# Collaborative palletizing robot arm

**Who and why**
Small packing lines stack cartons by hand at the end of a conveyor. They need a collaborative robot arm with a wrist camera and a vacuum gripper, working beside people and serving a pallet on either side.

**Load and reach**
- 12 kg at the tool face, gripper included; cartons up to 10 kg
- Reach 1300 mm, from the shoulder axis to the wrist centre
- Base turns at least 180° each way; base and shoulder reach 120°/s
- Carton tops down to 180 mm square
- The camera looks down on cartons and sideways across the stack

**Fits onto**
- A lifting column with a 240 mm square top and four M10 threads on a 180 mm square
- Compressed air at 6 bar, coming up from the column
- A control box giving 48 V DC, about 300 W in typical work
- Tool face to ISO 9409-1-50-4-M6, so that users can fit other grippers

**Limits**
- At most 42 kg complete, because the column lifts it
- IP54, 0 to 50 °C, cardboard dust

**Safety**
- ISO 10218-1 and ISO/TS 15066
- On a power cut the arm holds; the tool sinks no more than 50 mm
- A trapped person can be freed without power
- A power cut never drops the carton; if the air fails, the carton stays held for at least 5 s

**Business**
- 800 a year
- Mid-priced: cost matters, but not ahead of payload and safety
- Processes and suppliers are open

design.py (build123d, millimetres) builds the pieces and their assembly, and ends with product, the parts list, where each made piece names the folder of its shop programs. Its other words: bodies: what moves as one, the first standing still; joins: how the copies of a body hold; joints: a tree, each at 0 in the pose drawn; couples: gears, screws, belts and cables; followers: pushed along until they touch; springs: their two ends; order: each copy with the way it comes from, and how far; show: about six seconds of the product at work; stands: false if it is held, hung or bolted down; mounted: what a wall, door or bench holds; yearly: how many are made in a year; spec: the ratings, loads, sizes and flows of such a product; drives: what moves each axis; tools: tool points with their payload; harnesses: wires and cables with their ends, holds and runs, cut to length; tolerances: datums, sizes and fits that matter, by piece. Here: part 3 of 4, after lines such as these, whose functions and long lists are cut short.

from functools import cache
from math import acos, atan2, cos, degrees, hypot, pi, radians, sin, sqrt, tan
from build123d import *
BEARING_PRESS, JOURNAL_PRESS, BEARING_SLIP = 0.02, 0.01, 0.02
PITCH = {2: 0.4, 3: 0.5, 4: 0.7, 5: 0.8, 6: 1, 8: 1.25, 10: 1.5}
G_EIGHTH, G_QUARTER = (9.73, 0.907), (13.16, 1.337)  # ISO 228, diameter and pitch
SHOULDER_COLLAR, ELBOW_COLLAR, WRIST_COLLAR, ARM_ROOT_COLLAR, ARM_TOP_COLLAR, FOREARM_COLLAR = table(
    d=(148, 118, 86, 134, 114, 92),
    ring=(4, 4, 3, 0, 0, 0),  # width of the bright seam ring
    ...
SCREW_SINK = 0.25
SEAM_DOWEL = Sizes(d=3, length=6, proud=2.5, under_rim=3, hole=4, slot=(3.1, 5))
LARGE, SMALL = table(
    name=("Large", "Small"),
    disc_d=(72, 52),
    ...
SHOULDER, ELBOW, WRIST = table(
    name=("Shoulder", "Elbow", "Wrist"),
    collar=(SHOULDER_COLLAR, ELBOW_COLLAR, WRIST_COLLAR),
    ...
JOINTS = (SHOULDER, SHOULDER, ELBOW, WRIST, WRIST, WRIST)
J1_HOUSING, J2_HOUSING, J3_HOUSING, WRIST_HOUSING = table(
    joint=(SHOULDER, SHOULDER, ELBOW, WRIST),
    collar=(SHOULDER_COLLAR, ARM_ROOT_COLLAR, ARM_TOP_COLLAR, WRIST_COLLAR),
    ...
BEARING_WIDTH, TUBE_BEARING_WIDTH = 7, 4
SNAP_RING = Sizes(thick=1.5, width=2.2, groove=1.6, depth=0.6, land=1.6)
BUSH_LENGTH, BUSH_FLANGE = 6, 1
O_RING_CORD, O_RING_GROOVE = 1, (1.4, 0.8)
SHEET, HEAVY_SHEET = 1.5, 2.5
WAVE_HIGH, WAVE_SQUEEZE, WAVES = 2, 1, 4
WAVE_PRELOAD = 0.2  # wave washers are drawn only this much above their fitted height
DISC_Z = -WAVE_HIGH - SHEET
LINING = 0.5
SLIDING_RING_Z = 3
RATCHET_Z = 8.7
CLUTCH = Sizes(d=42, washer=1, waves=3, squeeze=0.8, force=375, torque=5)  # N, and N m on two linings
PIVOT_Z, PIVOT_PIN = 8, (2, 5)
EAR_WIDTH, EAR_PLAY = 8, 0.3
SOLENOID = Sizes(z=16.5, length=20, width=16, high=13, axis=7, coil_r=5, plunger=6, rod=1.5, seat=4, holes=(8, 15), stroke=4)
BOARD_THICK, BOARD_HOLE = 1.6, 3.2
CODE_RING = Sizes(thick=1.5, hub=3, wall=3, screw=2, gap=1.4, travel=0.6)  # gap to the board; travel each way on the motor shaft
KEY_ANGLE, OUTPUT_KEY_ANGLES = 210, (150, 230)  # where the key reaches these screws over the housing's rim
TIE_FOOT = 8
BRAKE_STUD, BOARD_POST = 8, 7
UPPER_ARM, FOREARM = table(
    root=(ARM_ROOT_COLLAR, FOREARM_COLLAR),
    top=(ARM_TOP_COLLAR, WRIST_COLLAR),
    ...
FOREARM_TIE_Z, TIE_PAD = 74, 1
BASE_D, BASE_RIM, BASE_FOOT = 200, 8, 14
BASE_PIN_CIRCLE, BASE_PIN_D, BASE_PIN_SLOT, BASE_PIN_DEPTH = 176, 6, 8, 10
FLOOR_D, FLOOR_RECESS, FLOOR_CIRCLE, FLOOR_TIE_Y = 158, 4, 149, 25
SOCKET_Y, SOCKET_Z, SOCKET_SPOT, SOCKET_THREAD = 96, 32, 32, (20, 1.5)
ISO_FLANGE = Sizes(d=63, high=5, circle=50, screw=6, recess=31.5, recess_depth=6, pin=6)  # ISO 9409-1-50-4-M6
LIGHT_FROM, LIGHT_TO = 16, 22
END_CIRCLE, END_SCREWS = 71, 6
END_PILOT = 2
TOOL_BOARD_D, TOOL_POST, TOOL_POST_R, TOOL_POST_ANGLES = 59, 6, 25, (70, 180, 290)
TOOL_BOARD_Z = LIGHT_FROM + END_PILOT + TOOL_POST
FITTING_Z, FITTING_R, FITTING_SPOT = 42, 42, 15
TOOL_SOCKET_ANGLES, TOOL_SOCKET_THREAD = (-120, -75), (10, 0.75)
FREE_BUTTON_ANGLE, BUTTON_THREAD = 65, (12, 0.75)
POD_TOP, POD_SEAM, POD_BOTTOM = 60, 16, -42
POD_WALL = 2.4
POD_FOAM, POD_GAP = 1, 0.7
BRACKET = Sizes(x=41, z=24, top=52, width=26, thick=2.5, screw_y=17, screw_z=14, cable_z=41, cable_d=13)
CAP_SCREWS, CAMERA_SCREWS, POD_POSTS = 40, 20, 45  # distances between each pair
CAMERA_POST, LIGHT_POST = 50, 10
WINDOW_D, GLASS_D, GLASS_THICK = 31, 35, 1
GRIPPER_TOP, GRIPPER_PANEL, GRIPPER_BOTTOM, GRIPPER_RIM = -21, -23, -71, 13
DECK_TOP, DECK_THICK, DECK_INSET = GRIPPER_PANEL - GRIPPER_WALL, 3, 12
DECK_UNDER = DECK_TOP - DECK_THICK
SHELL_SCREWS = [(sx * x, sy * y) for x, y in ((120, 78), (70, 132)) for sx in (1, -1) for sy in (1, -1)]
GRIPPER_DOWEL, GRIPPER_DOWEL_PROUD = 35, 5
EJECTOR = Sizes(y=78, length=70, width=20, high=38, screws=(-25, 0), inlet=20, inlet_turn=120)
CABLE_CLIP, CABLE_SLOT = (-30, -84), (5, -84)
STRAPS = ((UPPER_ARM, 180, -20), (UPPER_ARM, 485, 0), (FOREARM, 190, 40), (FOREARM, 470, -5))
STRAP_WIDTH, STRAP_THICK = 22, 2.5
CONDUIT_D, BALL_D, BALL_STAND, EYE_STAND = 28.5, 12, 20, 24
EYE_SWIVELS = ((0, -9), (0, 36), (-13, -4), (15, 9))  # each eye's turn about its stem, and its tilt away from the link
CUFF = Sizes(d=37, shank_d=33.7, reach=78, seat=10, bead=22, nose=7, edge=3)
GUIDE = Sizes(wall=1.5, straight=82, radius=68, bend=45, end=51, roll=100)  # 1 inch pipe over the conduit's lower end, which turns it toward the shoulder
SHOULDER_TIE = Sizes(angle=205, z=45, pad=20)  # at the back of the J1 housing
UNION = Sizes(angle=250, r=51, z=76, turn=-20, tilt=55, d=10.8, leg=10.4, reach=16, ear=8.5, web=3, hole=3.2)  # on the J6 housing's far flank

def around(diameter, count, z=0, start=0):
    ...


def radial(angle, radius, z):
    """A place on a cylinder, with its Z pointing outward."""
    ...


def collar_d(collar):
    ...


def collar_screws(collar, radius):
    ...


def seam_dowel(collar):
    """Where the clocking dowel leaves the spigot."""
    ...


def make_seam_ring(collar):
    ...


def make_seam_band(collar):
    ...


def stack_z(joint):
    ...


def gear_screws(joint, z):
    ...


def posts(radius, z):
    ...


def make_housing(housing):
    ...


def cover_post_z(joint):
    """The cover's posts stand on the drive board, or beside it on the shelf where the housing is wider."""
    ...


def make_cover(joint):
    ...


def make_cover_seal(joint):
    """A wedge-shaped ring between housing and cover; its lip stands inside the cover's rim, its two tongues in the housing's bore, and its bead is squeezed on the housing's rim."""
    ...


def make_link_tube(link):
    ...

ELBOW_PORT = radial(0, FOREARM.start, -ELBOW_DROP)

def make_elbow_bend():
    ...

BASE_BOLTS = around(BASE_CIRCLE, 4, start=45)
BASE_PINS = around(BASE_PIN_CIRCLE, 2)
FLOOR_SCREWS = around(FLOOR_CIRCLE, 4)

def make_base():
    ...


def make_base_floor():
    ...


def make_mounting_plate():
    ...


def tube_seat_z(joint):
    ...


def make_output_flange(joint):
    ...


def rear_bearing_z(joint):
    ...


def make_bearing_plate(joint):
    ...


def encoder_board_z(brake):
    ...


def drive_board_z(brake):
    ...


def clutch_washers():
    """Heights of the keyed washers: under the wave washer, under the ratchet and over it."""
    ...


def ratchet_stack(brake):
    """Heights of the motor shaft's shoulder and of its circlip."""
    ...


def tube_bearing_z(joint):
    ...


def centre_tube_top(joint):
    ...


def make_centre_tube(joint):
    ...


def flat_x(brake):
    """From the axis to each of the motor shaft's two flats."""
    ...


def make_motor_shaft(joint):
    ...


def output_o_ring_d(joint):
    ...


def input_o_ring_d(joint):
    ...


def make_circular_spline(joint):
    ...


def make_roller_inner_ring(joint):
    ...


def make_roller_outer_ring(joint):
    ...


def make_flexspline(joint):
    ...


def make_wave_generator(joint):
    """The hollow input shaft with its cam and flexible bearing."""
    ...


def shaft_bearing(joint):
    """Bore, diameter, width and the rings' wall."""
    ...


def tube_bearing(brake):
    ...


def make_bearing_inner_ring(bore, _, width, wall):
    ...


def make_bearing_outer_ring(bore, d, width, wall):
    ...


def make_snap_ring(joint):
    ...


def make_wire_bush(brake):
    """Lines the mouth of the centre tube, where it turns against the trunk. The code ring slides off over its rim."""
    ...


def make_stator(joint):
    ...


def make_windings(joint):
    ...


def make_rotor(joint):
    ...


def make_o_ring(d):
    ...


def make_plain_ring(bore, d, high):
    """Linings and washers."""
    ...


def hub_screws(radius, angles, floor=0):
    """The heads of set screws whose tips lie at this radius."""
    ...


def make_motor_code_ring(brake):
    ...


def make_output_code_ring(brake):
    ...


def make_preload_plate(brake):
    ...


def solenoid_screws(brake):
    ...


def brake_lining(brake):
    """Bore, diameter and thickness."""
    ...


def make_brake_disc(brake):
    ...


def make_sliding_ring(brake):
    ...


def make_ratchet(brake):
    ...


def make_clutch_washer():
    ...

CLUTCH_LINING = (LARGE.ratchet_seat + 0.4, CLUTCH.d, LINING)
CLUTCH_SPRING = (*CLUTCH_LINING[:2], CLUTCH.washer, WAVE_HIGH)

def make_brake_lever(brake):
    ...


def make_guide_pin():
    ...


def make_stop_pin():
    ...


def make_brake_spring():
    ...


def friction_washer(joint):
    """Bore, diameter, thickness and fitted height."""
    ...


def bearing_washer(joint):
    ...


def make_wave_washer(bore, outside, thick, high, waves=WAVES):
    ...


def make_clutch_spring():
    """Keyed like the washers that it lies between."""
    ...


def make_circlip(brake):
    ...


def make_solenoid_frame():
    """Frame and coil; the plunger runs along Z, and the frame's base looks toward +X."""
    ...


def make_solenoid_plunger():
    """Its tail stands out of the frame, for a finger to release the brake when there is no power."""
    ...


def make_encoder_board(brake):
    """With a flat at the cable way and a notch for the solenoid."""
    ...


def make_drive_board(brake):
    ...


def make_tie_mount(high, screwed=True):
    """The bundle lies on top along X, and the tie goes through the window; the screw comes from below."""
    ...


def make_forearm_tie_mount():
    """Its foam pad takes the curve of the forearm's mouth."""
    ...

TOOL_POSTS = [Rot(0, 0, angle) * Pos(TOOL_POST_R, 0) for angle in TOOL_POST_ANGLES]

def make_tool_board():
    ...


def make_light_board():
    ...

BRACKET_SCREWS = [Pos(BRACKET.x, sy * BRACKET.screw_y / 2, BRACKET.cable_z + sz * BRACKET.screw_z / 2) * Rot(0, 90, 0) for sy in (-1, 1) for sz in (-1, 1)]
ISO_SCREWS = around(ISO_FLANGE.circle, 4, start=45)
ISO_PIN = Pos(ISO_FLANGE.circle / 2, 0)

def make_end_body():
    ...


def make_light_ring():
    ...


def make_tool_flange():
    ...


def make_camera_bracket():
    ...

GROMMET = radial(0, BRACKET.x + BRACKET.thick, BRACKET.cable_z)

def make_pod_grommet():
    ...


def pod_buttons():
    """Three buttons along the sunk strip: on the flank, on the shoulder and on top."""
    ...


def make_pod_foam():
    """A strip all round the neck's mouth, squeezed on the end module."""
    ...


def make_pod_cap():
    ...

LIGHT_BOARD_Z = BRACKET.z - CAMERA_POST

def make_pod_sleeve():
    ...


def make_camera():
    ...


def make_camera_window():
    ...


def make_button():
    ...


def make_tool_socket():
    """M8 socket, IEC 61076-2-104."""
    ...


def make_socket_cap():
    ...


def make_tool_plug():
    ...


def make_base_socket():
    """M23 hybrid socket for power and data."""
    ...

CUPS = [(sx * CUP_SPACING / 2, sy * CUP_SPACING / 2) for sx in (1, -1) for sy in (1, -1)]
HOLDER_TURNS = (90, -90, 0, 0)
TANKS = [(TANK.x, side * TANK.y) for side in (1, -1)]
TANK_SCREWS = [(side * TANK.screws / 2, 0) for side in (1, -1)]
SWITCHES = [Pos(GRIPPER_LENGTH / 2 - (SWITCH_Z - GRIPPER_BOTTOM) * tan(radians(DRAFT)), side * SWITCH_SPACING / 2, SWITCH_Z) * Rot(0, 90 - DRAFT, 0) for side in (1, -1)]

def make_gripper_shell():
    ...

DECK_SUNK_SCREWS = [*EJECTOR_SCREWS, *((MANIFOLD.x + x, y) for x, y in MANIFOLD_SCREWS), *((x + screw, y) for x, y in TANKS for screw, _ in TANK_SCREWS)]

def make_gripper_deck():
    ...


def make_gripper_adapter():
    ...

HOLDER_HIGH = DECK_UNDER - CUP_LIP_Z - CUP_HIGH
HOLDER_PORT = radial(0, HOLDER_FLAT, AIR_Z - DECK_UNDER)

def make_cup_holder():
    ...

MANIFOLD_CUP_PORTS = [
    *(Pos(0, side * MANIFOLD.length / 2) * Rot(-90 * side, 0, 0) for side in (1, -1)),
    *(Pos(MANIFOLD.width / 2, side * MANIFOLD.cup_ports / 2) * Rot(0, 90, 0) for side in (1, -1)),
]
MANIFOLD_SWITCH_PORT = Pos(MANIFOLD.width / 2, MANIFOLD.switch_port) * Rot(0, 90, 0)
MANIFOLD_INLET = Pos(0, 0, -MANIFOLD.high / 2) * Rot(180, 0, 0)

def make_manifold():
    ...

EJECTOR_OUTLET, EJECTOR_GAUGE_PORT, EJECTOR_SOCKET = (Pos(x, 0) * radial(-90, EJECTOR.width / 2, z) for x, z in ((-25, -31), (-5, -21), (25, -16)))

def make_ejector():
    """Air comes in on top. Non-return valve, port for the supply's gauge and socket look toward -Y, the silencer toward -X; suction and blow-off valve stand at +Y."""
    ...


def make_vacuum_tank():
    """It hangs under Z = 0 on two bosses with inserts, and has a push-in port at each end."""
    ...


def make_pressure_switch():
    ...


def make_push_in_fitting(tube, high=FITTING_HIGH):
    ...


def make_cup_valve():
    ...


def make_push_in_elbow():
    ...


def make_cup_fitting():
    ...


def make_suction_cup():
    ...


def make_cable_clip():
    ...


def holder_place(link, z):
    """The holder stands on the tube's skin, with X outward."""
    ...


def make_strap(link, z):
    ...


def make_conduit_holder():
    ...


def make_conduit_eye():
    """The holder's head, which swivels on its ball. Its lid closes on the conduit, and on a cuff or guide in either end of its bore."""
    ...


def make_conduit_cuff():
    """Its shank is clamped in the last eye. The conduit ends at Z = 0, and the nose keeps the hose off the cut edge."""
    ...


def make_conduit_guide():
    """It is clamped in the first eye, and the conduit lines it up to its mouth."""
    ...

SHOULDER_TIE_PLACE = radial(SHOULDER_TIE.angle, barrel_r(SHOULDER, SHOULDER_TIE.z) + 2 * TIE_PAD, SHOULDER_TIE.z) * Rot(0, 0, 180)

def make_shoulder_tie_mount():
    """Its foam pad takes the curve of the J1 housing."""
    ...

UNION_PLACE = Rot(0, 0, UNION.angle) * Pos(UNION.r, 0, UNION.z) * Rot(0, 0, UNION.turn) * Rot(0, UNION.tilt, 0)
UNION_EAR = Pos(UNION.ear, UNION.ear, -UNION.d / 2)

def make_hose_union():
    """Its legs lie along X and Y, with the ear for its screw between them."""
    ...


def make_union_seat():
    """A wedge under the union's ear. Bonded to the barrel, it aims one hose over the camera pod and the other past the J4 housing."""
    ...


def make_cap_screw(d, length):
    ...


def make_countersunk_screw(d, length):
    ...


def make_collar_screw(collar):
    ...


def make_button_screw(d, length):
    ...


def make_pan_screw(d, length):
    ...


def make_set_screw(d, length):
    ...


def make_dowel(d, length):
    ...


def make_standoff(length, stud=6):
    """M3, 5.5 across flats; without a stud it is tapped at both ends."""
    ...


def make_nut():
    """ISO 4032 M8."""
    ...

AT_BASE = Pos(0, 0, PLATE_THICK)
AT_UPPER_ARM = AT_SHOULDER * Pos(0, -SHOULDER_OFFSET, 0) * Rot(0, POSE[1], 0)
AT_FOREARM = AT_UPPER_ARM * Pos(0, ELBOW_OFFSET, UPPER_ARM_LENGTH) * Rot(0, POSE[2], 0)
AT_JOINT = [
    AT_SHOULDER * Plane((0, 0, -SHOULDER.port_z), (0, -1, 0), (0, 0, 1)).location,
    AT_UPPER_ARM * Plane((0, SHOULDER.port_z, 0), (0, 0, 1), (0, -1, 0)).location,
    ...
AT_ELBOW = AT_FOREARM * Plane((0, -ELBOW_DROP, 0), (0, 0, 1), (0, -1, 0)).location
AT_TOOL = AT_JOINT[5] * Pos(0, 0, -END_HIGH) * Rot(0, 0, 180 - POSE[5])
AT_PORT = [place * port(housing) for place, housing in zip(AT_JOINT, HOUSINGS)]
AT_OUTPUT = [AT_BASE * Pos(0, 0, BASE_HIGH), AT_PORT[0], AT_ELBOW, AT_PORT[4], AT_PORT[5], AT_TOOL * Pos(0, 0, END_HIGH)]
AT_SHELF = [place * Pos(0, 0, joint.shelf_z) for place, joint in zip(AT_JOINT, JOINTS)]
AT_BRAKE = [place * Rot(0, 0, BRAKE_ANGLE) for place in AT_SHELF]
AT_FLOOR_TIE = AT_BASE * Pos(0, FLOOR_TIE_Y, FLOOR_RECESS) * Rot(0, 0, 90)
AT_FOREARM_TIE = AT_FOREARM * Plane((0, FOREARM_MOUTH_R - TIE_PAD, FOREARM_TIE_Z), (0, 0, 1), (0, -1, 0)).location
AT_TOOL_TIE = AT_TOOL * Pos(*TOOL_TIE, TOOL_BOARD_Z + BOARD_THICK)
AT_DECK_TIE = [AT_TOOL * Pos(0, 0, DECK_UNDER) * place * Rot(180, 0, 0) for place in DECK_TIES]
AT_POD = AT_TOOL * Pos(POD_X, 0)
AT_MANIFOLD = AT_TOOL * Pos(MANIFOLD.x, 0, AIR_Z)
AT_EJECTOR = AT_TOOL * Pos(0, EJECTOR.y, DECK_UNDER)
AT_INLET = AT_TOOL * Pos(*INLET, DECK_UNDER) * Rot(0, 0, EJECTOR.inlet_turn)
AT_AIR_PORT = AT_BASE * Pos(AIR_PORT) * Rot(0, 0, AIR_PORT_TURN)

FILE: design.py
AT_TANK = [AT_TOOL * Pos(*tank, DECK_UNDER) for tank in TANKS]
AT_GAUGE_PORT = [AT_EJECTOR * EJECTOR_GAUGE_PORT, AT_MANIFOLD * MANIFOLD_SWITCH_PORT]
AT_HOLDER = [AT_TOOL * Pos(*cup, DECK_UNDER) * Rot(0, 0, turn) for cup, turn in zip(CUPS, HOLDER_TURNS)]
AT_SOCKET = [AT_TOOL * radial(angle, FITTING_R, FITTING_Z) for angle in TOOL_SOCKET_ANGLES]
AT_BUTTON = [AT_TOOL * place for place in (radial(FREE_BUTTON_ANGLE, FITTING_R, FITTING_Z), *pod_buttons())]
AT_STRAP = [(AT_UPPER_ARM if link is UPPER_ARM else AT_FOREARM) * Rot(0, 0, 180 - angle) for link, _, angle in STRAPS]
AT_CONDUIT_HOLDER = [place * holder_place(link, z) for place, (link, z, _) in zip(AT_STRAP, STRAPS)]
AT_CONDUIT_EYE = [place * Pos(BALL_STAND, 0) * Rot(turn, tilt, 0) for place, (turn, tilt) in zip(AT_CONDUIT_HOLDER, EYE_SWIVELS)]
AT_GUIDE = AT_CONDUIT_EYE[0] * Pos(EYE_STAND, 0) * Rot(180, 0, GUIDE.roll)
AT_CUFF = AT_CONDUIT_EYE[3] * Pos(EYE_STAND, 0, CUFF.reach)
AT_SHOULDER_TIE = AT_JOINT[0] * SHOULDER_TIE_PLACE
AT_UNION = AT_JOINT[5] * UNION_PLACE
TUBE_SEAMS = [(ARM_ROOT_COLLAR, AT_PORT[1]), (ARM_TOP_COLLAR, AT_PORT[2]), (FOREARM_COLLAR, AT_ELBOW * ELBOW_PORT), (WRIST_COLLAR, AT_PORT[3])]


def seam_screws(collar, place):
    return [place * screw for screw in collar_screws(collar, collar_d(collar) / 2 - SCREW_SINK)]


def seam_dowel_place(collar, place):
    return place * seam_dowel(collar) * Pos(0, 0, SEAM_DOWEL.proud - SEAM_DOWEL.length)


def joint_places(k):
    """Where the copies of each piece stand in joint k."""
    joint, brake = JOINTS[k], JOINTS[k].brake
    at, output, shelf, lever = AT_JOINT[k], AT_OUTPUT[k], AT_SHELF[k], AT_BRAKE[k]
    bearings = [at * Pos(0, 0, z) for z in (joint.output_z - BEARING_WIDTH, rear_bearing_z(joint))]
    motor, tube_bearings = [at * Pos(0, 0, stack_z(joint))], [at * Pos(0, 0, tube_bearing_z(joint))]
    shaft, encoder_z, drive_z = shelf * Rot(0, 0, KEY_ANGLE), encoder_board_z(brake), drive_board_z(brake)
    motor_ring, output_ring = shaft * Pos(0, 0, encoder_z - CODE_RING.gap) * Rot(180, 0, 0), shelf * Pos(0, 0, encoder_z + BOARD_THICK + CODE_RING.gap)
    on_board = [shelf * post for post in posts(brake.post_r, drive_z + BOARD_THICK)]
    of_joint = {
        "cover": [at], "cover seal": [at], "seam ring": [output], "seam band": [output],
        "output flange": [output], "centre tube": [output], "bearing plate": [at], "motor shaft": [at * Rot(0, 0, KEY_ANGLE)],
        "circular spline": [output], "crossed roller inner ring": [output], "crossed roller outer ring": [at], "flexspline": [at], "wave generator": [at],
        "bearing inner ring": bearings, "bearing outer ring": bearings, "stator": motor, "windings": motor, "rotor": motor,
        "bearing wave washer": [output * Pos(0, 0, tube_seat_z(joint) - WAVE_PRELOAD)], "friction wave washer": [lever * Pos(0, 0, -WAVE_HIGH)],
        "output O-ring": [at * Pos(0, 0, joint.output_z + O_RING_GROOVE[1] / 2)],
        "input O-ring": [at * Pos(0, 0, joint.gear_to - O_RING_GROOVE[1] / 2)],
        "gear screw": [at * screw * Rot(180, 0, 0) for screw in gear_screws(joint, joint.gear_from)],
        "output screw": [output * screw * Rot(180, 0, 0) for screw in around(joint.output_circle, joint.output_screws, joint.collar.seat)],
        "collar screw": seam_screws(joint.collar, output), "snap ring": [at * Pos(0, 0, rear_bearing_z(joint) - SNAP_RING.thick - 0.05)],
        "cover standoff": [at * post for post in posts(joint.cover_screw_r, cover_post_z(joint))],
    }
    of_brake = {
        "preload plate": [lever], "brake lever": [lever], "brake disc": [lever * Pos(0, 0, DISC_Z)], "brake lining": [shelf * Pos(0, 0, DISC_Z - LINING)],
        "tube bearing inner ring": tube_bearings, "tube bearing outer ring": tube_bearings, "wire bush": [at * Pos(0, 0, centre_tube_top(joint))],
        "sliding ring": [lever * Pos(0, 0, SLIDING_RING_Z)], "ratchet": [shaft * Pos(0, 0, RATCHET_Z)], "circlip": [shaft * Pos(0, 0, ratchet_stack(brake)[1])],
        "motor encoder ring": [motor_ring], "output encoder ring": [output_ring], "brake standoff": [shelf * post for post in posts(brake.post_r, HEAVY_SHEET)],
        "encoder board": [shelf * Pos(0, 0, encoder_z)], "drive board": [shelf * Pos(0, 0, drive_z)],
        "tie mount": [shelf * Pos(x, 0, drive_z + BOARD_THICK) for x in brake.tie_x],
    }
    common = {
        "Clutch washer": [shaft * Pos(0, 0, z) for z in clutch_washers()] * brake.clutch,
        "Clutch lining": [shaft * Pos(0, 0, z) for z in (RATCHET_Z - LINING, RATCHET_Z + SHEET)] * brake.clutch,
        "Clutch wave washer": [shaft * Pos(0, 0, clutch_washers()[0] + CLUTCH.washer)] * brake.clutch,
        "Motor ring screw": [motor_ring * screw for screw in hub_screws(flat_x(brake), [0], brake.motor_ring_floor)],
        "Output ring screw": [output_ring * screw for screw in hub_screws((brake.journal - BEARING_SLIP) / 2, OUTPUT_KEY_ANGLES)],
        "Guide pin": [lever * pin for pin in around(2 * brake.pin_r, 4, DISC_Z, 45)],
        "Brake spring": [lever * pin for pin in around(2 * brake.pin_r, 4, -WAVE_HIGH, 45)],
        "Stop pin": [lever * Pos(-brake.pin_r, 0, SLIDING_RING_Z) * Rot(180, 0, 0)],
        "Pivot pin": [lever * Pos(brake.pivot_x, side * (brake.lever_half + EAR_PLAY + HEAVY_SHEET), PIVOT_Z) * Rot(90 * side, 0, 0) for side in (1, -1)],
        "Solenoid frame": [lever * Pos(brake.solenoid_x, 0, SOLENOID.z)],
        "Solenoid plunger": [lever * Pos(brake.solenoid_x, 0, SOLENOID.z)],
        "Solenoid screw": [lever * screw for screw in solenoid_screws(brake)],
        "Board standoff": [shelf * post for post in posts(brake.post_r, encoder_z + BOARD_THICK)],
        "Board screw": on_board if joint is SHOULDER else [],
        "Tie mount screw": [shelf * Pos(x, 0, drive_z) * Rot(180, 0, 0) for x in brake.tie_x],
        "Flange dowel": [seam_dowel_place(joint.collar, output)],
        "Cover screw": [at * post for post in posts(joint.cover_screw_r, cover_post_z(joint) + joint.cover_post + joint.cover_wall)],
    }
    return {f"{joint.name} {name}": places for name, places in of_joint.items()} | {f"{brake.name} {name}": places for name, places in of_brake.items()} | common


JOINT_PLACES = [joint_places(k) for k in range(6)]


def in_joints(name, piece):
    return [place * piece for places in JOINT_PLACES for place in places.get(name, [])]


def copies(k, *names):
    """The names of the copies of these pieces in joint k."""
    found = []
    for name in names:
        piece = next(p for p in (name, f"{JOINTS[k].name} {name}", f"{JOINTS[k].brake.name} {name}") if p in JOINT_PLACES[k])
        before = sum(len(places.get(piece, [])) for places in JOINT_PLACES[:k])
        found += numbered(piece, len(JOINT_PLACES[k][piece]), before)
    return found


def one(k, name):
    return copies(k, name)[0]


def numbered(piece, count, before=0):
    return [f"{piece}-{before + n + 1}" for n in range(count)]


if __name__ == "__main__":
    wrist_housing, holder, cup, cup_fitting = make_housing(WRIST_HOUSING), make_cup_holder(), make_suction_cup(), make_cup_fitting()
    assembly = Compound(children=[
        Location() * make_mounting_plate(),  # Mounting plate-1
        AT_BASE * make_base(),  # Base-1
        AT_BASE * Pos(0, 0, FLOOR_RECESS - SHEET) * make_base_floor(),  # Base floor-1
        *[AT_BASE * place * Pos(0, 0, FLOOR_RECESS - SHEET) * Rot(180, 0, 0) * make_button_screw(3, 6) for place in FLOOR_SCREWS],  # Floor screw
        AT_FLOOR_TIE * make_tie_mount(LARGE.tie_high),  # Floor tie mount-1
        AT_FLOOR_TIE * Pos(0, 0, -SHEET) * Rot(180, 0, 0) * make_button_screw(3, 6),  # Floor tie screw-1
        AT_BASE * radial(90, SOCKET_Y, SOCKET_Z) * make_base_socket(),  # Base socket-1
        *[AT_BASE * place * Pos(0, 0, -13) * make_dowel(BASE_PIN_D, 20) for place in BASE_PINS],  # Base dowel
        *[AT_BASE * place * Pos(0, 0, BASE_FOOT - 1) * make_plain_ring(10.5, 20, 2) for place in BASE_BOLTS],  # Base washer
        *[AT_BASE * place * Pos(0, 0, BASE_FOOT + 1) * make_cap_screw(10, 30) for place in BASE_BOLTS],  # Base bolt
        AT_JOINT[0] * make_housing(J1_HOUSING),  # J1 housing-1
        AT_JOINT[1] * make_housing(J2_HOUSING),  # J2 housing-1
        AT_JOINT[2] * make_housing(J3_HOUSING),  # J3 housing-1
        *[place * wrist_housing for place in AT_JOINT[3:]],  # Wrist housing
        AT_UPPER_ARM * make_link_tube(UPPER_ARM),  # Upper arm tube-1
        AT_ELBOW * make_elbow_bend(),  # Elbow bend-1
        AT_FOREARM * make_link_tube(FOREARM),  # Forearm tube-1
        AT_FOREARM_TIE * make_forearm_tie_mount(),  # Forearm tie mount-1
        AT_PORT[1] * make_seam_band(ARM_ROOT_COLLAR),  # Arm root band-1
        AT_PORT[2] * make_seam_band(ARM_TOP_COLLAR),  # Arm top band-1
        AT_ELBOW * ELBOW_PORT * make_seam_band(FOREARM_COLLAR),  # Forearm root band-1
        AT_PORT[3] * make_seam_band(WRIST_COLLAR),  # Forearm end band-1
        AT_PORT[3] * make_seam_ring(WRIST_COLLAR),  # Forearm end ring-1
        *[screw * make_collar_screw(collar) for collar, place in TUBE_SEAMS[:3] for screw in seam_screws(collar, place)],  # Tube screw
        *[screw * make_collar_screw(WRIST_COLLAR) for screw in seam_screws(*TUBE_SEAMS[3])],  # Forearm end screw
        *[seam_dowel_place(*seam) * make_dowel(SEAM_DOWEL.d, SEAM_DOWEL.length) for seam in TUBE_SEAMS],  # Tube dowel
        *in_joints("Shoulder cover", make_cover(SHOULDER)),  # Shoulder cover
        *in_joints("Shoulder cover seal", make_cover_seal(SHOULDER)),  # Shoulder cover seal
        *in_joints("Shoulder seam ring", make_seam_ring(SHOULDER_COLLAR)),  # Shoulder seam ring
        *in_joints("Shoulder seam band", make_seam_band(SHOULDER_COLLAR)),  # Shoulder seam band
        *in_joints("Shoulder output flange", make_output_flange(SHOULDER)),  # Shoulder output flange
        *in_joints("Shoulder centre tube", make_centre_tube(SHOULDER)),  # Shoulder centre tube
        *in_joints("Shoulder bearing plate", make_bearing_plate(SHOULDER)),  # Shoulder bearing plate
        *in_joints("Shoulder motor shaft", make_motor_shaft(SHOULDER)),  # Shoulder motor shaft
        *in_joints("Shoulder circular spline", make_circular_spline(SHOULDER)),  # Shoulder circular spline
        *in_joints("Shoulder crossed roller inner ring", make_roller_inner_ring(SHOULDER)),  # Shoulder crossed roller inner ring
        *in_joints("Shoulder crossed roller outer ring", make_roller_outer_ring(SHOULDER)),  # Shoulder crossed roller outer ring
        *in_joints("Shoulder flexspline", make_flexspline(SHOULDER)),  # Shoulder flexspline
        *in_joints("Shoulder wave generator", make_wave_generator(SHOULDER)),  # Shoulder wave generator
        *in_joints("Shoulder bearing inner ring", make_bearing_inner_ring(*shaft_bearing(SHOULDER))),  # Shoulder bearing inner ring
        *in_joints("Shoulder bearing outer ring", make_bearing_outer_ring(*shaft_bearing(SHOULDER))),  # Shoulder bearing outer ring

        *in_joints("Shoulder snap ring", make_snap_ring(SHOULDER)),  # Shoulder snap ring
        *in_joints("Shoulder bearing wave washer", make_wave_washer(*bearing_washer(SHOULDER))),  # Shoulder bearing wave washer
        *in_joints("Shoulder friction wave washer", make_wave_washer(*friction_washer(SHOULDER))),  # Shoulder friction wave washer
        *in_joints("Shoulder stator", make_stator(SHOULDER)),  # Shoulder stator
        *in_joints("Shoulder windings", make_windings(SHOULDER)),  # Shoulder windings
        *in_joints("Shoulder rotor", make_rotor(SHOULDER)),  # Shoulder rotor
        *in_joints("Shoulder output O-ring", make_o_ring(output_o_ring_d(SHOULDER))),  # Shoulder output O-ring
        *in_joints("Shoulder input O-ring", make_o_ring(input_o_ring_d(SHOULDER))),  # Shoulder input O-ring
        *in_joints("Shoulder gear screw", make_cap_screw(SHOULDER.screw, SHOULDER.gear_screw_length)),  # Shoulder gear screw
        *in_joints("Shoulder output screw", make_cap_screw(SHOULDER.screw, SHOULDER.output_screw_length)),  # Shoulder output screw
        *in_joints("Shoulder collar screw", make_collar_screw(SHOULDER_COLLAR)),  # Shoulder collar screw
        *in_joints("Shoulder cover standoff", make_standoff(SHOULDER.cover_post)),  # Shoulder cover standoff
        *in_joints("Elbow cover", make_cover(ELBOW)),  # Elbow cover
        *in_joints("Elbow cover seal", make_cover_seal(ELBOW)),  # Elbow cover seal
        *in_joints("Elbow seam ring", make_seam_ring(ELBOW_COLLAR)),  # Elbow seam ring
        *in_joints("Elbow seam band", make_seam_band(ELBOW_COLLAR)),  # Elbow seam band
        *in_joints("Elbow output flange", make_output_flange(ELBOW)),  # Elbow output flange
        *in_joints("Elbow centre tube", make_centre_tube(ELBOW)),  # Elbow centre tube
        *in_joints("Elbow bearing plate", make_bearing_plate(ELBOW)),  # Elbow bearing plate
        *in_joints("Elbow motor shaft", make_motor_shaft(ELBOW)),  # Elbow motor shaft
        *in_joints("Elbow circular spline", make_circular_spline(ELBOW)),  # Elbow circular spline
        *in_joints("Elbow crossed roller inner ring", make_roller_inner_ring(ELBOW)),  # Elbow crossed roller inner ring
        *in_joints("Elbow crossed roller outer ring", make_roller_outer_ring(ELBOW)),  # Elbow crossed roller outer ring
        *in_joints("Elbow flexspline", make_flexspline(ELBOW)),  # Elbow flexspline
        *in_joints("Elbow wave generator", make_wave_generator(ELBOW)),  # Elbow wave generator
        *in_joints("Elbow bearing inner ring", make_bearing_inner_ring(*shaft_bearing(ELBOW))),  # Elbow bearing inner ring
        *in_joints("Elbow bearing outer ring", make_bearing_outer_ring(*shaft_bearing(ELBOW))),  # Elbow bearing outer ring
        *in_joints("Elbow snap ring", make_snap_ring(ELBOW)),  # Elbow snap ring
        *in_joints("Elbow bearing wave washer", make_wave_washer(*bearing_washer(ELBOW))),  # Elbow bearing wave washer
        *in_joints("Elbow friction wave washer", make_wave_washer(*friction_washer(ELBOW))),  # Elbow friction wave washer
        *in_joints("Elbow stator", make_stator(ELBOW)),  # Elbow stator
        *in_joints("Elbow windings", make_windings(ELBOW)),  # Elbow windings
        *in_joints("Elbow rotor", make_rotor(ELBOW)),  # Elbow rotor
        *in_joints("Elbow output O-ring", make_o_ring(output_o_ring_d(ELBOW))),  # Elbow output O-ring
        *in_joints("Elbow input O-ring", make_o_ring(input_o_ring_d(ELBOW))),  # Elbow input O-ring
        *in_joints("Elbow gear screw", make_cap_screw(ELBOW.screw, ELBOW.gear_screw_length)),  # Elbow gear screw
        *in_joints("Elbow output screw", make_cap_screw(ELBOW.screw, ELBOW.output_screw_length)),  # Elbow output screw
        *in_joints("Elbow collar screw", make_collar_screw(ELBOW_COLLAR)),  # Elbow collar screw
        *in_joints("Elbow cover standoff", make_standoff(ELBOW.cover_post)),  # Elbow cover standoff
        *in_joints("Wrist cover", make_cover(WRIST)),  # Wrist cover
        *in_joints("Wrist cover seal", make_cover_seal(WRIST)),  # Wrist cover seal
        *in_joints("Wrist seam ring", make_seam_ring(WRIST_COLLAR)),  # Wrist seam ring
        *in_joints("Wrist seam band", make_seam_band(WRIST_COLLAR)),  # Wrist seam band
        *in_joints("Wrist output flange", make_output_flange(WRIST)),  # Wrist output flange
        *in_joints("Wrist centre tube", make_centre_tube(WRIST)),  # Wrist centre tube
        *in_joints("Wrist bearing plate", make_bearing_plate(WRIST)),  # Wrist bearing plate
        *in_joints("Wrist motor shaft", make_motor_shaft(WRIST)),  # Wrist motor shaft
        *in_joints("Wrist circular spline", make_circular_spline(WRIST)),  # Wrist circular spline
        *in_joints("Wrist crossed roller inner ring", make_roller_inner_ring(WRIST)),  # Wrist crossed roller inner ring
        *in_joints("Wrist crossed roller outer ring", make_roller_outer_ring(WRIST)),  # Wrist crossed roller outer ring
        *in_joints("Wrist flexspline", make_flexspline(WRIST)),  # Wrist flexspline
        *in_joints("Wrist wave generator", make_wave_generator(WRIST)),  # Wrist wave generator
        *in_joints("Wrist bearing inner ring", make_bearing_inner_ring(*shaft_bearing(WRIST))),  # Wrist bearing inner ring
        *in_joints("Wrist bearing outer ring", make_bearing_outer_ring(*shaft_bearing(WRIST))),  # Wrist bearing outer ring
        *in_joints("Wrist snap ring", make_snap_ring(WRIST)),  # Wrist snap ring
        *in_joints("Wrist bearing wave washer", make_wave_washer(*bearing_washer(WRIST))),  # Wrist bearing wave washer
        *in_joints("Wrist friction wave washer", make_wave_washer(*friction_washer(WRIST))),  # Wrist friction wave washer
        *in_joints("Wrist stator", make_stator(WRIST)),  # Wrist stator
        *in_joints("Wrist windings", make_windings(WRIST)),  # Wrist windings
        *in_joints("Wrist rotor", make_rotor(WRIST)),  # Wrist rotor
        *in_joints("Wrist output O-ring", make_o_ring(output_o_ring_d(WRIST))),  # Wrist output O-ring
        *in_joints("Wrist input O-ring", make_o_ring(input_o_ring_d(WRIST))),  # Wrist input O-ring
        *in_joints("Wrist gear screw", make_cap_screw(WRIST.screw, WRIST.gear_screw_length)),  # Wrist gear screw
        *in_joints("Wrist output screw", make_cap_screw(WRIST.screw, WRIST.output_screw_length)),  # Wrist output screw
        *in_joints("Wrist collar screw", make_collar_screw(WRIST_COLLAR)),  # Wrist collar screw
        *in_joints("Wrist cover standoff", make_standoff(WRIST.cover_post)),  # Wrist cover standoff
        *in_joints("Large preload plate", make_preload_plate(LARGE)),  # Large preload plate
        *in_joints("Large brake lever", make_brake_lever(LARGE)),  # Large brake lever
        *in_joints("Large brake disc", make_brake_disc(LARGE)),  # Large brake disc
        *in_joints("Large sliding ring", make_sliding_ring(LARGE)),  # Large sliding ring
        *in_joints("Large ratchet", make_ratchet(LARGE)),  # Large ratchet
        *in_joints("Large circlip", make_circlip(LARGE)),  # Large circlip
        *in_joints("Large motor encoder ring", make_motor_code_ring(LARGE)),  # Large motor encoder ring
        *in_joints("Large output encoder ring", make_output_code_ring(LARGE)),  # Large output encoder ring
        *in_joints("Large encoder board", make_encoder_board(LARGE)),  # Large encoder board
        *in_joints("Large drive board", make_drive_board(LARGE)),  # Large drive board
        *in_joints("Large tie mount", make_tie_mount(LARGE.tie_high)),  # Large tie mount
        *in_joints("Large brake lining", make_plain_ring(*brake_lining(LARGE))),  # Large brake lining
        *in_joints("Large tube bearing inner ring", make_bearing_inner_ring(*tube_bearing(LARGE))),  # Large tube bearing inner ring
        *in_joints("Large tube bearing outer ring", make_bearing_outer_ring(*tube_bearing(LARGE))),  # Large tube bearing outer ring
        *in_joints("Large wire bush", make_wire_bush(LARGE)),  # Large wire bush
        *in_joints("Large brake standoff", make_standoff(LARGE.post, BRAKE_STUD)),  # Large brake standoff
        *in_joints("Small preload plate", make_preload_plate(SMALL)),  # Small preload plate
        *in_joints("Small brake lever", make_brake_lever(SMALL)),  # Small brake lever
        *in_joints("Small brake disc", make_brake_disc(SMALL)),  # Small brake disc
        *in_joints("Small sliding ring", make_sliding_ring(SMALL)),  # Small sliding ring
        *in_joints("Small ratchet", make_ratchet(SMALL)),  # Small ratchet
        *in_joints("Small circlip", make_circlip(SMALL)),  # Small circlip
        *in_joints("Small motor encoder ring", make_motor_code_ring(SMALL)),  # Small motor encoder ring
        *in_joints("Small output encoder ring", make_output_code_ring(SMALL)),  # Small output encoder ring
        *in_joints("Small encoder board", make_encoder_board(SMALL)),  # Small encoder board
        *in_joints("Small drive board", make_drive_board(SMALL)),  # Small drive board
        *in_joints("Small tie mount", make_tie_mount(SMALL.tie_high)),  # Small tie mount
        *in_joints("Small brake lining", make_plain_ring(*brake_lining(SMALL))),  # Small brake lining
        *in_joints("Small tube bearing inner ring", make_bearing_inner_ring(*tube_bearing(SMALL))),  # Small tube bearing inner ring
        *in_joints("Small tube bearing outer ring", make_bearing_outer_ring(*tube_bearing(SMALL))),  # Small tube bearing outer ring
        *in_joints("Small wire bush", make_wire_bush(SMALL)),  # Small wire bush
        *in_joints("Small brake standoff", make_standoff(SMALL.post, BRAKE_STUD)),  # Small brake standoff
        *in_joints("Guide pin", make_guide_pin()),  # Guide pin
        *in_joints("Brake spring", make_brake_spring()),  # Brake spring
        *in_joints("Stop pin", make_stop_pin()),  # Stop pin
        *in_joints("Pivot pin", make_dowel(*PIVOT_PIN)),  # Pivot pin
        *in_joints("Solenoid frame", make_solenoid_frame()),  # Solenoid frame
        *in_joints("Solenoid plunger", make_solenoid_plunger()),  # Solenoid plunger
        *in_joints("Solenoid screw", make_pan_screw(2, 4)),  # Solenoid screw
        *in_joints("Clutch washer", make_clutch_washer()),  # Clutch washer
        *in_joints("Clutch lining", make_plain_ring(*CLUTCH_LINING)),  # Clutch lining
        *in_joints("Clutch wave washer", make_clutch_spring()),  # Clutch wave washer
        *in_joints("Motor ring screw", make_set_screw(CODE_RING.screw, CODE_RING.wall)),  # Motor ring screw
        *in_joints("Output ring screw", make_set_screw(CODE_RING.screw, CODE_RING.wall)),  # Output ring screw
        *in_joints("Board standoff", make_standoff(BOARD_POST)),  # Board standoff
        *in_joints("Board screw", make_button_screw(3, 6)),  # Board screw
        *in_joints("Cover screw", make_button_screw(3, 6)),  # Cover screw
        *in_joints("Tie mount screw", make_button_screw(3, 6)),  # Tie mount screw
        *in_joints("Flange dowel", make_dowel(SEAM_DOWEL.d, SEAM_DOWEL.length)),  # Flange dowel
        AT_TOOL * make_end_body(),  # End module body-1
        AT_TOOL * make_light_ring(),  # Light ring-1
        AT_TOOL * make_tool_flange(),  # Tool flange-1
        *[AT_TOOL * place * Rot(180, 0, 0) * make_cap_screw(4, 14) for place in around(END_CIRCLE, END_SCREWS, ISO_FLANGE.high + 4.5)],  # Tool flange screw
        *[AT_TOOL * place * Pos(0, 0, LIGHT_FROM + END_PILOT) * make_standoff(TOOL_POST) for place in TOOL_POSTS],  # Tool board standoff
        AT_TOOL * Pos(0, 0, TOOL_BOARD_Z) * make_tool_board(),  # Tool board-1
        *[AT_TOOL * place * Pos(0, 0, TOOL_BOARD_Z + BOARD_THICK) * make_button_screw(3, 6) for place in TOOL_POSTS],  # Tool board screw
        AT_TOOL_TIE * make_tie_mount(SMALL.tie_high),  # Tool tie mount-1
        AT_TOOL_TIE * Pos(0, 0, -BOARD_THICK) * Rot(180, 0, 0) * make_button_screw(3, 6),  # Tool tie screw-1
        AT_SOCKET[0] * make_tool_socket(),  # Digital socket-1
        AT_SOCKET[1] * make_tool_socket(),  # Analogue socket-1
        AT_SOCKET[0] * Pos(0, 0, 3) * make_tool_plug(),  # Tool plug-1
        AT_SOCKET[1] * Pos(0, 0, 3) * make_socket_cap(),  # Socket cap-1
        *[place * make_button() for place in AT_BUTTON],  # Button
        AT_TOOL * make_camera_bracket(),  # Camera bracket-1
        *[AT_TOOL * place * Pos(0, 0, BRACKET.thick) * make_button_screw(3, 8) for place in BRACKET_SCREWS],  # Bracket screw
        AT_TOOL * GROMMET * make_pod_grommet(),  # Pod grommet-1
        AT_POD * Pos(0, 0, BRACKET.z) * make_camera(),  # Camera-1
        *[AT_POD * Pos(0, side * spacing / 2, BRACKET.z + BRACKET.thick) * make_button_screw(3, 6) for spacing in (CAMERA_SCREWS, POD_POSTS) for side in (1, -1)],  # Camera screw
        *[AT_POD * Pos(0, side * POD_POSTS / 2, LIGHT_BOARD_Z) * make_standoff(CAMERA_POST, 0) for side in (1, -1)],  # Camera standoff
        AT_POD * Pos(0, 0, LIGHT_BOARD_Z) * Rot(180, 0, 0) * make_light_board(),  # Camera light board-1
        *[AT_POD * Pos(0, side * POD_POSTS / 2, LIGHT_BOARD_Z - BOARD_THICK) * Rot(180, 0, 0) * make_standoff(LIGHT_POST) for side in (1, -1)],  # Light standoff
        AT_TOOL * make_pod_foam(),  # Pod foam-1
        AT_TOOL * make_pod_cap(),  # Pod cap-1
        *[AT_POD * Pos(side * CAP_SCREWS / 2, 0, BRACKET.z) * Rot(180, 0, 0) * make_pan_screw(2.9, 9.5) for side in (1, -1)],  # Pod cap screw
        AT_TOOL * make_pod_sleeve(),  # Pod sleeve-1
        AT_POD * Pos(0, 0, POD_BOTTOM + POD_WALL) * make_camera_window(),  # Camera window-1
        *[AT_POD * Pos(0, side * POD_POSTS / 2, POD_BOTTOM + POD_WALL) * Rot(180, 0, 0) * make_button_screw(3, 6) for side in (1, -1)],  # Pod sleeve screw
        AT_TOOL * make_gripper_adapter(),  # Gripper adapter-1
        AT_TOOL * ISO_PIN * Pos(0, 0, GRIPPER_DOWEL_PROUD - GRIPPER_DOWEL) * make_dowel(ISO_FLANGE.pin, GRIPPER_DOWEL),  # Gripper dowel-1
        AT_TOOL * Pos(0, 0, DECK_UNDER) * make_gripper_deck(),  # Gripper deck-1
        *[AT_TOOL * place * Pos(0, 0, DECK_UNDER) * Rot(180, 0, 0) * make_cap_screw(6, 40) for place in ISO_SCREWS],  # Gripper screw
        AT_TOOL * make_gripper_shell(),  # Gripper shell-1
        *[AT_TOOL * Pos(*place, GRIPPER_PANEL) * make_button_screw(4, 6) for place in SHELL_SCREWS],  # Shell screw
        AT_TOOL * Pos(*CABLE_CLIP, GRIPPER_PANEL) * make_cable_clip(),  # Cable clip-1
        AT_TOOL * Pos(*CABLE_CLIP, GRIPPER_PANEL + 1.2) * make_button_screw(4, 8),  # Cable clip screw-1
        *[place * holder for place in AT_HOLDER],  # Cup holder
        *[place * Pos(0, 0, DECK_THICK) * make_plain_ring(8.4, 16, 1.6) for place in AT_HOLDER],  # Holder washer
        *[place * Pos(0, 0, DECK_THICK + 1.6) * make_nut() for place in AT_HOLDER],  # Holder nut
        *[place * Pos(0, 0, -HOLDER_HIGH) * cup_fitting for place in AT_HOLDER],  # Cup fitting
        *[place * Pos(0, 0, -HOLDER_HIGH) * cup for place in AT_HOLDER],  # Suction cup
        AT_MANIFOLD * make_manifold(),  # Vacuum manifold-1
        AT_EJECTOR * make_ejector(),  # Ejector-1
        *[place * make_vacuum_tank() for place in AT_TANK],  # Vacuum tank
        *[AT_TOOL * Pos(*place, DECK_TOP - SCREW_SINK) * make_countersunk_screw(4, 10) for place in DECK_SUNK_SCREWS],  # Deck screw
        *[place * make_tie_mount(LARGE.tie_high, False) for place in AT_DECK_TIE],  # Deck tie mount
        *[place * HOLDER_PORT * make_cup_valve() for place in AT_HOLDER],  # Cup valve
        *[AT_MANIFOLD * place * make_push_in_fitting(6) for place in MANIFOLD_CUP_PORTS],  # Hose fitting
        *[place * make_push_in_fitting(4) for place in AT_GAUGE_PORT],  # Gauge fitting
        AT_INLET * make_push_in_elbow(),  # Air elbow-1
        AT_MANIFOLD * MANIFOLD_INLET * make_push_in_elbow(),  # Air elbow-2
        AT_AIR_PORT * make_push_in_elbow(),  # Air elbow-3
        AT_TOOL * SWITCHES[0] * make_pressure_switch(),  # Supply switch-1
        AT_TOOL * SWITCHES[1] * make_pressure_switch(),  # Vacuum switch-1
        *[place * make_conduit_holder() for place in AT_CONDUIT_HOLDER],  # Conduit holder
        *[place * make_conduit_eye() for place in AT_CONDUIT_EYE],  # Conduit eye
        AT_GUIDE * make_conduit_guide(),  # Conduit guide-1
        AT_CUFF * make_conduit_cuff(),  # Conduit cuff-1
        AT_SHOULDER_TIE * make_shoulder_tie_mount(),  # Shoulder tie mount-1
        AT_UNION * UNION_EAR * make_union_seat(),  # Union seat-1
        AT_UNION * make_hose_union(),  # Hose union-1
        AT_UNION * UNION_EAR * Pos(0, 0, UNION.web) * make_pan_screw(2.9, 9.5),  # Union screw-1
        AT_STRAP[0] * make_strap(*STRAPS[0][:2]),  # Lower arm strap-1
        AT_STRAP[1] * make_strap(*STRAPS[1][:2]),  # Upper arm strap-1
        AT_STRAP[2] * make_strap(*STRAPS[2][:2]),  # Rear forearm strap-1
        AT_STRAP[3] * make_strap(*STRAPS[3][:2]),  # Front forearm strap-1
    ])


# ---------------------------------------------------------------- pieces

GREY, SILVER, BRIGHT = "#6a6866 paint", "#c4c4c4 paint", "aluminium"
CAST = "aluminium A356"  # A356-T6: the foundry solution treats (540 C) and ages (155 C) each casting before it is machined
BAR = "aluminium 6061-T6"


def point(place, x=0, y=0, z=0):
    return [round(v, 3) for v in (place * Pos(x, y, z)).position]


def way(place, x=0, y=0, z=0):
    return [round(v, 6) for v in ((place * Pos(x, y, z)).position - place.position).normalized()]


def made(name, material, finish, folder=None, **more):
    return {name: {"folder": folder or name.lower().replace(" ", "_"), "material": material, "finish": finish, **more}}


def bought(name, sold_as, material=None, finish=None, grams=None, **more):
    told = {"material": material, "finish": finish, "grams": grams}
    return {name: {"bought": sold_as, **{word: value for word, value in told.items() if value}, **more}}


def thread(male, size, start, end, place=Location()):
    d, pitch = size if isinstance(size, tuple) else (size, PITCH[size])
    return {"male": male, "d": d, "pitch": pitch, "from": point(place, z=start), "to": point(place, z=end)}


def standoff(name, length, stud=6):
    threads = [thread(False, 3, length, length - 5), thread(True, 3, 0, -stud) if stud else thread(False, 3, 0, 5)]
    sold_as = f"male-female hexagon standoff M3 x {length} + {stud}" if stud else f"hexagon standoff M3 x {length}"
    return bought(name, f"{sold_as}, 5.5 across flats, brass", "brass", "nickel", round(0.21 * length, 1), threads=threads)


def tie_mount(name, high):
    return bought(name, f"stand-off cable tie mount {TIE_FOOT} x {TIE_FOOT}, {high} high, with M3 brass insert", "PA6", "white plastic", threads=[thread(False, 3, 0, 5)])


def wave_washer(name, sizes, job, waves=WAVES, squeeze=WAVE_SQUEEZE):
    bore, d, thick, high = sizes
    return bought(name, f"wave spring washer {d:g} x {bore:g} x {thick}, {waves} waves, {high + squeeze} high when free, {job}", "spring steel", "bright steel", flexible=True)


def lining(name, sizes):
    return bought(name, "friction lining washer {1} x {0} x {2}, resin-bonded".format(*sizes), "phenolic laminate", "brown plastic")


def joint_pieces(joint):
    size, collar = joint.name, joint.collar
    gear = (
        f"strain wave reducer, high-torque hollow hat type size {joint.gear}, {joint.ratio} to 1, {joint.gear_torque[0]} N m mean, {joint.gear_torque[1]} peak, {joint.gear_torque[2]} momentary, "
        f"with crossed roller bearing for {joint.moment} N m of tilt")
    motor = f"frameless torque motor {joint.stator_d} x {joint.stack}, bore {joint.rotor_bore}, {joint.motor_torque[0]} N m lasting, {joint.motor_torque[1]} peak, {joint.motor_constant} N m/A, 48 V"
    bearing = f"thin section bearing {joint.input_d} x {joint.bearing_d} x {BEARING_WIDTH}, radial, sealed, clearance C3"
    spline_threads = [thread(False, joint.screw, joint.output_z, joint.gear_from, place) for place in around(joint.output_circle, joint.output_screws)]
    return (
        made(f"{size} cover", "PC-ABS", "#626060 plastic") | made(f"{size} cover seal", "rubber EPDM", "#d2d2d2 rubber")
        | made(f"{size} seam ring", BAR, BRIGHT) | made(f"{size} seam band", "rubber NBR", "#464646 rubber")
        | made(f"{size} output flange", "aluminium 7075-T6", BRIGHT) | made(f"{size} bearing plate", BAR, BRIGHT)
        | made(f"{size} centre tube", BAR, BRIGHT) | made(f"{size} motor shaft", "steel C45", "blackened steel")
        | bought(f"{size} circular spline", gear, "ductile iron", "grey steel", round(0.14 * joint.gear_grams), threads=spline_threads)
        | bought(f"{size} crossed roller inner ring", gear, "bearing steel", "bright steel", round(0.25 * joint.gear_grams))
        | bought(f"{size} crossed roller outer ring", gear, "bearing steel", "blackened steel", round(0.39 * joint.gear_grams))
        | bought(f"{size} flexspline", gear, "alloy steel", "bright steel", round(0.07 * joint.gear_grams))
        | bought(f"{size} wave generator", gear, "alloy steel", "grey steel", round(0.15 * joint.gear_grams))
        | bought(f"{size} bearing inner ring", bearing, "bearing steel", "bright steel", round(0.4 * joint.bearing_grams))
        | bought(f"{size} bearing outer ring", bearing, "bearing steel", "bright steel", round(0.6 * joint.bearing_grams))
        | bought(f"{size} snap ring", f"flat snap ring for bores SB {joint.bearing_d} x {SNAP_RING.thick}", "spring steel", "blackened steel", flexible=True)
        | wave_washer(f"{size} bearing wave washer", bearing_washer(joint), "to take up end play")
        | wave_washer(f"{size} friction wave washer", friction_washer(joint), f"{joint.wave_force} N fitted, for a brake torque of {joint.slip_torque} N m")
        | bought(f"{size} stator", motor, "laminated silicon steel", "steel", round(0.5 * joint.motor_grams))
        | bought(f"{size} windings", motor, "copper, potted", "copper", round(0.25 * joint.motor_grams))
        | bought(f"{size} rotor", motor, "steel ring with neodymium magnets", "nickel", round(0.25 * joint.motor_grams))
        | bought(f"{size} output O-ring", f"ORING {output_o_ring_d(joint) - O_RING_CORD}x{O_RING_CORD}")
        | bought(f"{size} input O-ring", f"ORING {input_o_ring_d(joint) - O_RING_CORD}x{O_RING_CORD}")
        | bought(f"{size} gear screw", f"ISO4762 M{joint.screw}x{joint.gear_screw_length}")
        | bought(f"{size} output screw", f"ISO4762 M{joint.screw}x{joint.output_screw_length}")
        | bought(f"{size} collar screw", f"ISO10642 M{collar.screw}x{collar.screw_length}")
        | standoff(f"{size} cover standoff", joint.cover_post)
    )


def code_ring(name, brake, bore, angles, floor=0):
    sold_as = f"magnetic nonius encoder ring {brake.code_ring_d} on a steel set-screw hub, {brake.pole_pairs} and {brake.pole_pairs - 1} pole pairs, read on its face, bore {bore}"
    return bought(name, sold_as, "steel", "black", threads=[thread(False, CODE_RING.screw, 0, -CODE_RING.wall, screw) for screw in hub_screws(bore / 2, angles, floor)])


def brake_pieces(brake):
    size = brake.name
    bearing = f"thin section bearing {brake.journal} x {brake.tube_bearing_d} x {TUBE_BEARING_WIDTH}, radial, shielded"
    # Ratchet and sliding ring are cut from strip that is sold hardened and tempered to 45 HRC.
    return (
        made(f"{size} preload plate", "structural steel S355", "zinc steel") | made(f"{size} brake lever", "stainless steel 304", "stainless steel")
        | made(f"{size} brake disc", "steel C45", "blackened steel") | made(f"{size} sliding ring", "spring steel", "blackened steel")
        | made(f"{size} ratchet", "spring steel", "blackened steel")
        | made(f"{size} encoder board", "FR4", "green") | made(f"{size} drive board", "FR4", "green")
        | tie_mount(f"{size} tie mount", brake.tie_high)
        | bought(f"{size} circlip", f"shaft circlip DIN 471 {brake.ratchet_seat} x {brake.clip_thick}", "spring steel", "blackened steel", flexible=True)
        | code_ring(f"{size} motor encoder ring", brake, brake.ratchet_seat, [0], brake.motor_ring_floor)
        | code_ring(f"{size} output encoder ring", brake, brake.journal, OUTPUT_KEY_ANGLES)
        | lining(f"{size} brake lining", brake_lining(brake)) | standoff(f"{size} brake standoff", brake.post, BRAKE_STUD)
        | bought(f"{size} tube bearing inner ring", bearing, "bearing steel", "bright steel", round(0.4 * brake.tube_bearing_grams, 1))
        | bought(f"{size} tube bearing outer ring", bearing, "bearing steel", "bright steel", round(0.6 * brake.tube_bearing_grams, 1))
        | bought(f"{size} wire bush", f"flanged polymer bush {brake.tube_bore} x {brake.bush_d} x {BUSH_LENGTH + BUSH_FLANGE}", "acetal (POM)", "white plastic")
    )


# The drive pulls the solenoid in on the full 48 V for 0.15 s (1.8 N with the coil at 100 C), and then holds it at 40% duty, with 1.9 W.
SOLENOID_START, SOLENOID_BOOST = 0.8, 3  # N at the start of the stroke, on 24 and on 48 V
SOLENOID_NAME = f"push solenoid 24 V, 3 W, frame 20 x 16 x 13, coned 6 mm plunger, stroke 4, {SOLENOID_START} N at the start ({SOLENOID_BOOST} N at a quarter duty) and 5 N at the end"
CUP_NAME = "bellows suction cup 50 mm, 1.5 folds, silicone, G1/4 male, 66 N"
STRAP_NAMES = ("Lower arm strap", "Upper arm strap", "Rear forearm strap", "Front forearm strap")
SOCKET_THREADS = [thread(True, TOOL_SOCKET_THREAD, 0, -8), thread(False, (8, 1), 3, -3.5)]
# Every screw that goes into metal is set with medium threadlocker, unless it clamps ABS or PC-ABS.
# Those of the covers, the pod sleeve, the gripper shell and its cable clip go in dry, and have a nylon patch.
STANDARD_PARTS = {
    "ISO7380 M3x6": ("Floor screw", "Board screw", "Cover screw", "Tool board screw", "Camera screw", "Pod sleeve screw", "Tie mount screw", "Floor tie screw", "Tool tie screw"),
    "ISO7380 M3x8": ("Bracket screw",), "ISO7380 M4x6": ("Shell screw",), "ISO7380 M4x8": ("Cable clip screw",), "ISO7045 M2x4": ("Solenoid screw",), "TAPPING 2.9x9.5": ("Pod cap screw", "Union screw"),
    "ISO10642 M4x12": ("Tube screw",), "ISO10642 M4x10": ("Deck screw",), "ISO10642 M3x8": ("Forearm end screw",), "ISO4026 M2x3": ("Motor ring screw", "Output ring screw"),
    "ISO4762 M4x14": ("Tool flange screw",), "ISO4762 M6x40": ("Gripper screw",), "ISO4762 M10x30": ("Base bolt",),
    "ISO7089 M10": ("Base washer",), "ISO7089 M8": ("Holder washer",), "ISO4032 M8": ("Holder nut",),
    "ISO2338 6x20": ("Base dowel",), "ISO2338 6x35": ("Gripper dowel",), "ISO2338 3x6": ("Flange dowel", "Tube dowel"), "ISO2338 2x5": ("Pivot pin",),
}
PIECES = [
    made("Mounting plate", BAR, BRIGHT), made("Base", CAST, "#a8a7a3 paint"), made("Base floor", "aluminium 5052-H32", BRIGHT),
    *(made(name, CAST, GREY) for name in ("J1 housing", "J2 housing", "J3 housing", "Wrist housing", "Upper arm tube", "Forearm tube")),
    made("Elbow bend", CAST, SILVER),
    *(made(name, "rubber NBR", "#464646 rubber") for name in ("Arm root band", "Arm top band", "Forearm root band")),
    *map(joint_pieces, (SHOULDER, ELBOW, WRIST)), *map(brake_pieces, (LARGE, SMALL)),
    made("Forearm end band", "rubber NBR", "#464646 rubber", "wrist_seam_band"), made("Forearm end ring", BAR, GREY),
    *(made(name, "bolt steel 23MnB4", "blackened steel") for name in ("Guide pin", "Stop pin")), made("Brake spring", "stainless spring steel 301", "stainless steel"),
    made("Clutch washer", "spring steel", "blackened steel"), lining("Clutch lining", CLUTCH_LINING),
    wave_washer("Clutch wave washer", CLUTCH_SPRING, f"double-D bore, {CLUTCH.force} N fitted, for a slip torque of {CLUTCH.torque} N m", CLUTCH.waves, CLUTCH.squeeze),
    made("End module body", BAR, BRIGHT), made("Tool flange", "aluminium 7075-T6", BRIGHT), made("Light ring", "PC", "clear"),
    made("Tool board", "FR4", "green"), made("Camera light board", "FR4", "white"), made("Camera bracket", "structural steel S355", "zinc steel"),
    made("Pod cap", "PC-ABS", "#d0d0d0 plastic", threads=[thread(False, BUTTON_THREAD, 0, -3, place) for place in pod_buttons()]), made("Pod sleeve", "PC-ABS", "#d0d0d0 plastic"),
    made("Gripper adapter", BAR, BRIGHT), made("Gripper deck", BAR, "black anodised aluminium"), made("Gripper shell", "ABS", "#232122 plastic"),
    made("Cup holder", BAR, BRIGHT), made("Vacuum manifold", BAR, BRIGHT),
    made("Conduit guide", BAR, "black anodised aluminium"), made("Union seat", "ASA", "black plastic"),
    *(bought(name, standard) for standard, names in STANDARD_PARTS.items() for name in names),
    standoff("Board standoff", BOARD_POST), standoff("Tool board standoff", TOOL_POST),
    standoff("Camera standoff", CAMERA_POST, 0), standoff("Light standoff", LIGHT_POST),
    tie_mount("Tool tie mount", SMALL.tie_high), tie_mount("Floor tie mount", LARGE.tie_high),
    *(bought(name, f"self-adhesive cable tie mount {TIE_FOOT} x {TIE_FOOT}, {LARGE.tie_high} high", "PA6", "white plastic") for name in ("Deck tie mount", "Forearm tie mount")),
    bought("Solenoid frame", SOLENOID_NAME, "zinc steel", "zinc steel", 18, threads=[thread(False, 2, 0, -2, radial(0, SOLENOID.axis, z)) for z in SOLENOID.holes]),
    bought("Solenoid plunger", SOLENOID_NAME, "steel", "steel", 2),
    bought("Base socket", "M23 hybrid panel socket with leads, 48 V 30 A, earth on the shell, and 10 screened signal pins", "brass", "nickel", 70, threads=[thread(True, SOCKET_THREAD, 0, -10)]),
    bought("Digital socket", "M8 panel socket with leads, 8 pins, 1.5 A", "brass", "nickel", 6, threads=SOCKET_THREADS),
    bought("Analogue socket", "M8 panel socket with leads, 5 pins, 1.5 A", "brass", "nickel", 6, threads=SOCKET_THREADS),
    bought("Tool plug", "M8 plug, 8 pins, straight, moulded", "TPU", "black plastic", 8, threads=[thread(True, (8, 1), 0, -5.5)]),
    bought("Socket cap", "M8 screw cap for a socket", "PA6", "black plastic", 0.6, threads=[thread(True, (8, 1), 0, -5)]),
    bought("Button", "short panel push button 12 mm with solder lugs, momentary, 24 V 50 mA", "stainless steel", "stainless steel", 5, threads=[thread(True, BUTTON_THREAD, 0, -7)]),
    bought("Camera", "colour camera 5 megapixels, autofocus, single-pair Ethernet 1000BASE-T1, with light output, 5 V 2 W", "aluminium", "black", 55, threads=[thread(False, 3, 0, -5, Pos(0, side * CAMERA_SCREWS / 2)) for side in (1, -1)]),
    bought("Pod grommet", f"slit cable grommet for a {BRACKET.cable_d} mm hole and 3 mm cable", "rubber NBR", "black rubber"),
    bought("Pod foam", f"self-adhesive closed-cell EPDM sealing tape, {POD_FOAM} thick, cut to length", "foam", "black foam"),
    bought("Camera window", f"coated glass disc {GLASS_D} x {GLASS_THICK}", "glass", "clear"),
    bought("Cup fitting", CUP_NAME, "brass", "nickel", 23, threads=[thread(True, G_QUARTER, 0, 9.5)]),
    bought("Suction cup", CUP_NAME, "silicone rubber", "#1f5a32 rubber", 12),
    bought("Ejector", "compact vacuum ejector, 6 bar, 45 l/min, with silencer, non-return valve, M5 supply gauge port, normally open suction valve and normally closed blow-off valve, each 24 V 1 W", "PBT", "black plastic", 130, threads=[thread(False, G_EIGHTH, 0, -8, Pos(EJECTOR.inlet, 0)), thread(False, 5, 0, -6, EJECTOR_GAUGE_PORT), *(thread(False, 4, 0, -9, Pos(x, 0)) for x in EJECTOR.screws)]),
    bought("Vacuum switch", "digital vacuum switch 30 x 30, 24 V, PNP, snap-in, 4 mm tube", "PBT", "#d8d8d0 plastic", 35),
    bought("Supply switch", "digital pressure switch 30 x 30, 10 bar, 24 V, PNP, snap-in, 4 mm tube", "PBT", "#d8d8d0 plastic", 35),
    bought("Vacuum tank", "inline vacuum reservoir 0.14 l, with two push-in ports for 6 mm tube and two M4 inserts", "PA66 GF30", "black plastic", 48, threads=[thread(False, 4, 0, -9, Pos(screw)) for screw in TANK_SCREWS]),
    bought("Cup valve", "vacuum saving valve M5 with push-in port for 6 mm tube; shuts above 15 l/min, and then passes 1.5 l/min", "brass", "nickel", 9, threads=[thread(True, 5, 0, -4)]),
    bought("Hose fitting", "push-in pneumatic fitting M5, 6 mm tube, straight, 10 bar", "brass", "nickel", 6, threads=[thread(True, 5, 0, -4)]),
    bought("Gauge fitting", "push-in pneumatic fitting M5, 4 mm tube, straight, 10 bar", "brass", "nickel", 4, threads=[thread(True, 5, 0, -4)]),
    bought("Air elbow", "push-in elbow G1/8, 6 mm tube, swivelling, 10 bar", "brass", "nickel", 13, threads=[thread(True, G_EIGHTH, 0, -6)]),
    bought("Hose union", "push-in union elbow, 6 mm tube, with mounting hole, 10 bar", "PBT", "black plastic", 4),
    bought("Shoulder tie mount", f"self-adhesive cable tie mount {SHOULDER_TIE.pad} x {SHOULDER_TIE.pad}, {SMALL.tie_high + 2 * TIE_PAD} high", "PA6", "black plastic"),
    bought("Cable clip", "nylon P-clip for 5 mm cable", "PA6", "black plastic"),
    *(bought(name, "ball-jointed clamp for corrugated conduit 28.5 across, with strap foot", "PA6", "black plastic") for name in ("Conduit holder", "Conduit eye")),

    bought("Conduit cuff", f"end sleeve with clamping shank for corrugated conduit {CONDUIT_D} across", "PA6", "black plastic"),
    *(bought(name, f"rubber-lined hook-and-loop strap {STRAP_WIDTH} wide, cut to length", "fabric", "black fabric", 14) for name in STRAP_NAMES),
]

# ---------------------------------------------------------------- bodies, joins and joints

LINKS = ("base", "shoulder", "upper arm", "forearm", "wrist 1", "wrist 2", "tool")
AXES = ("J1 base", "J2 shoulder", "J3 elbow", "J4 wrist", "J5 wrist", "J6 tool")
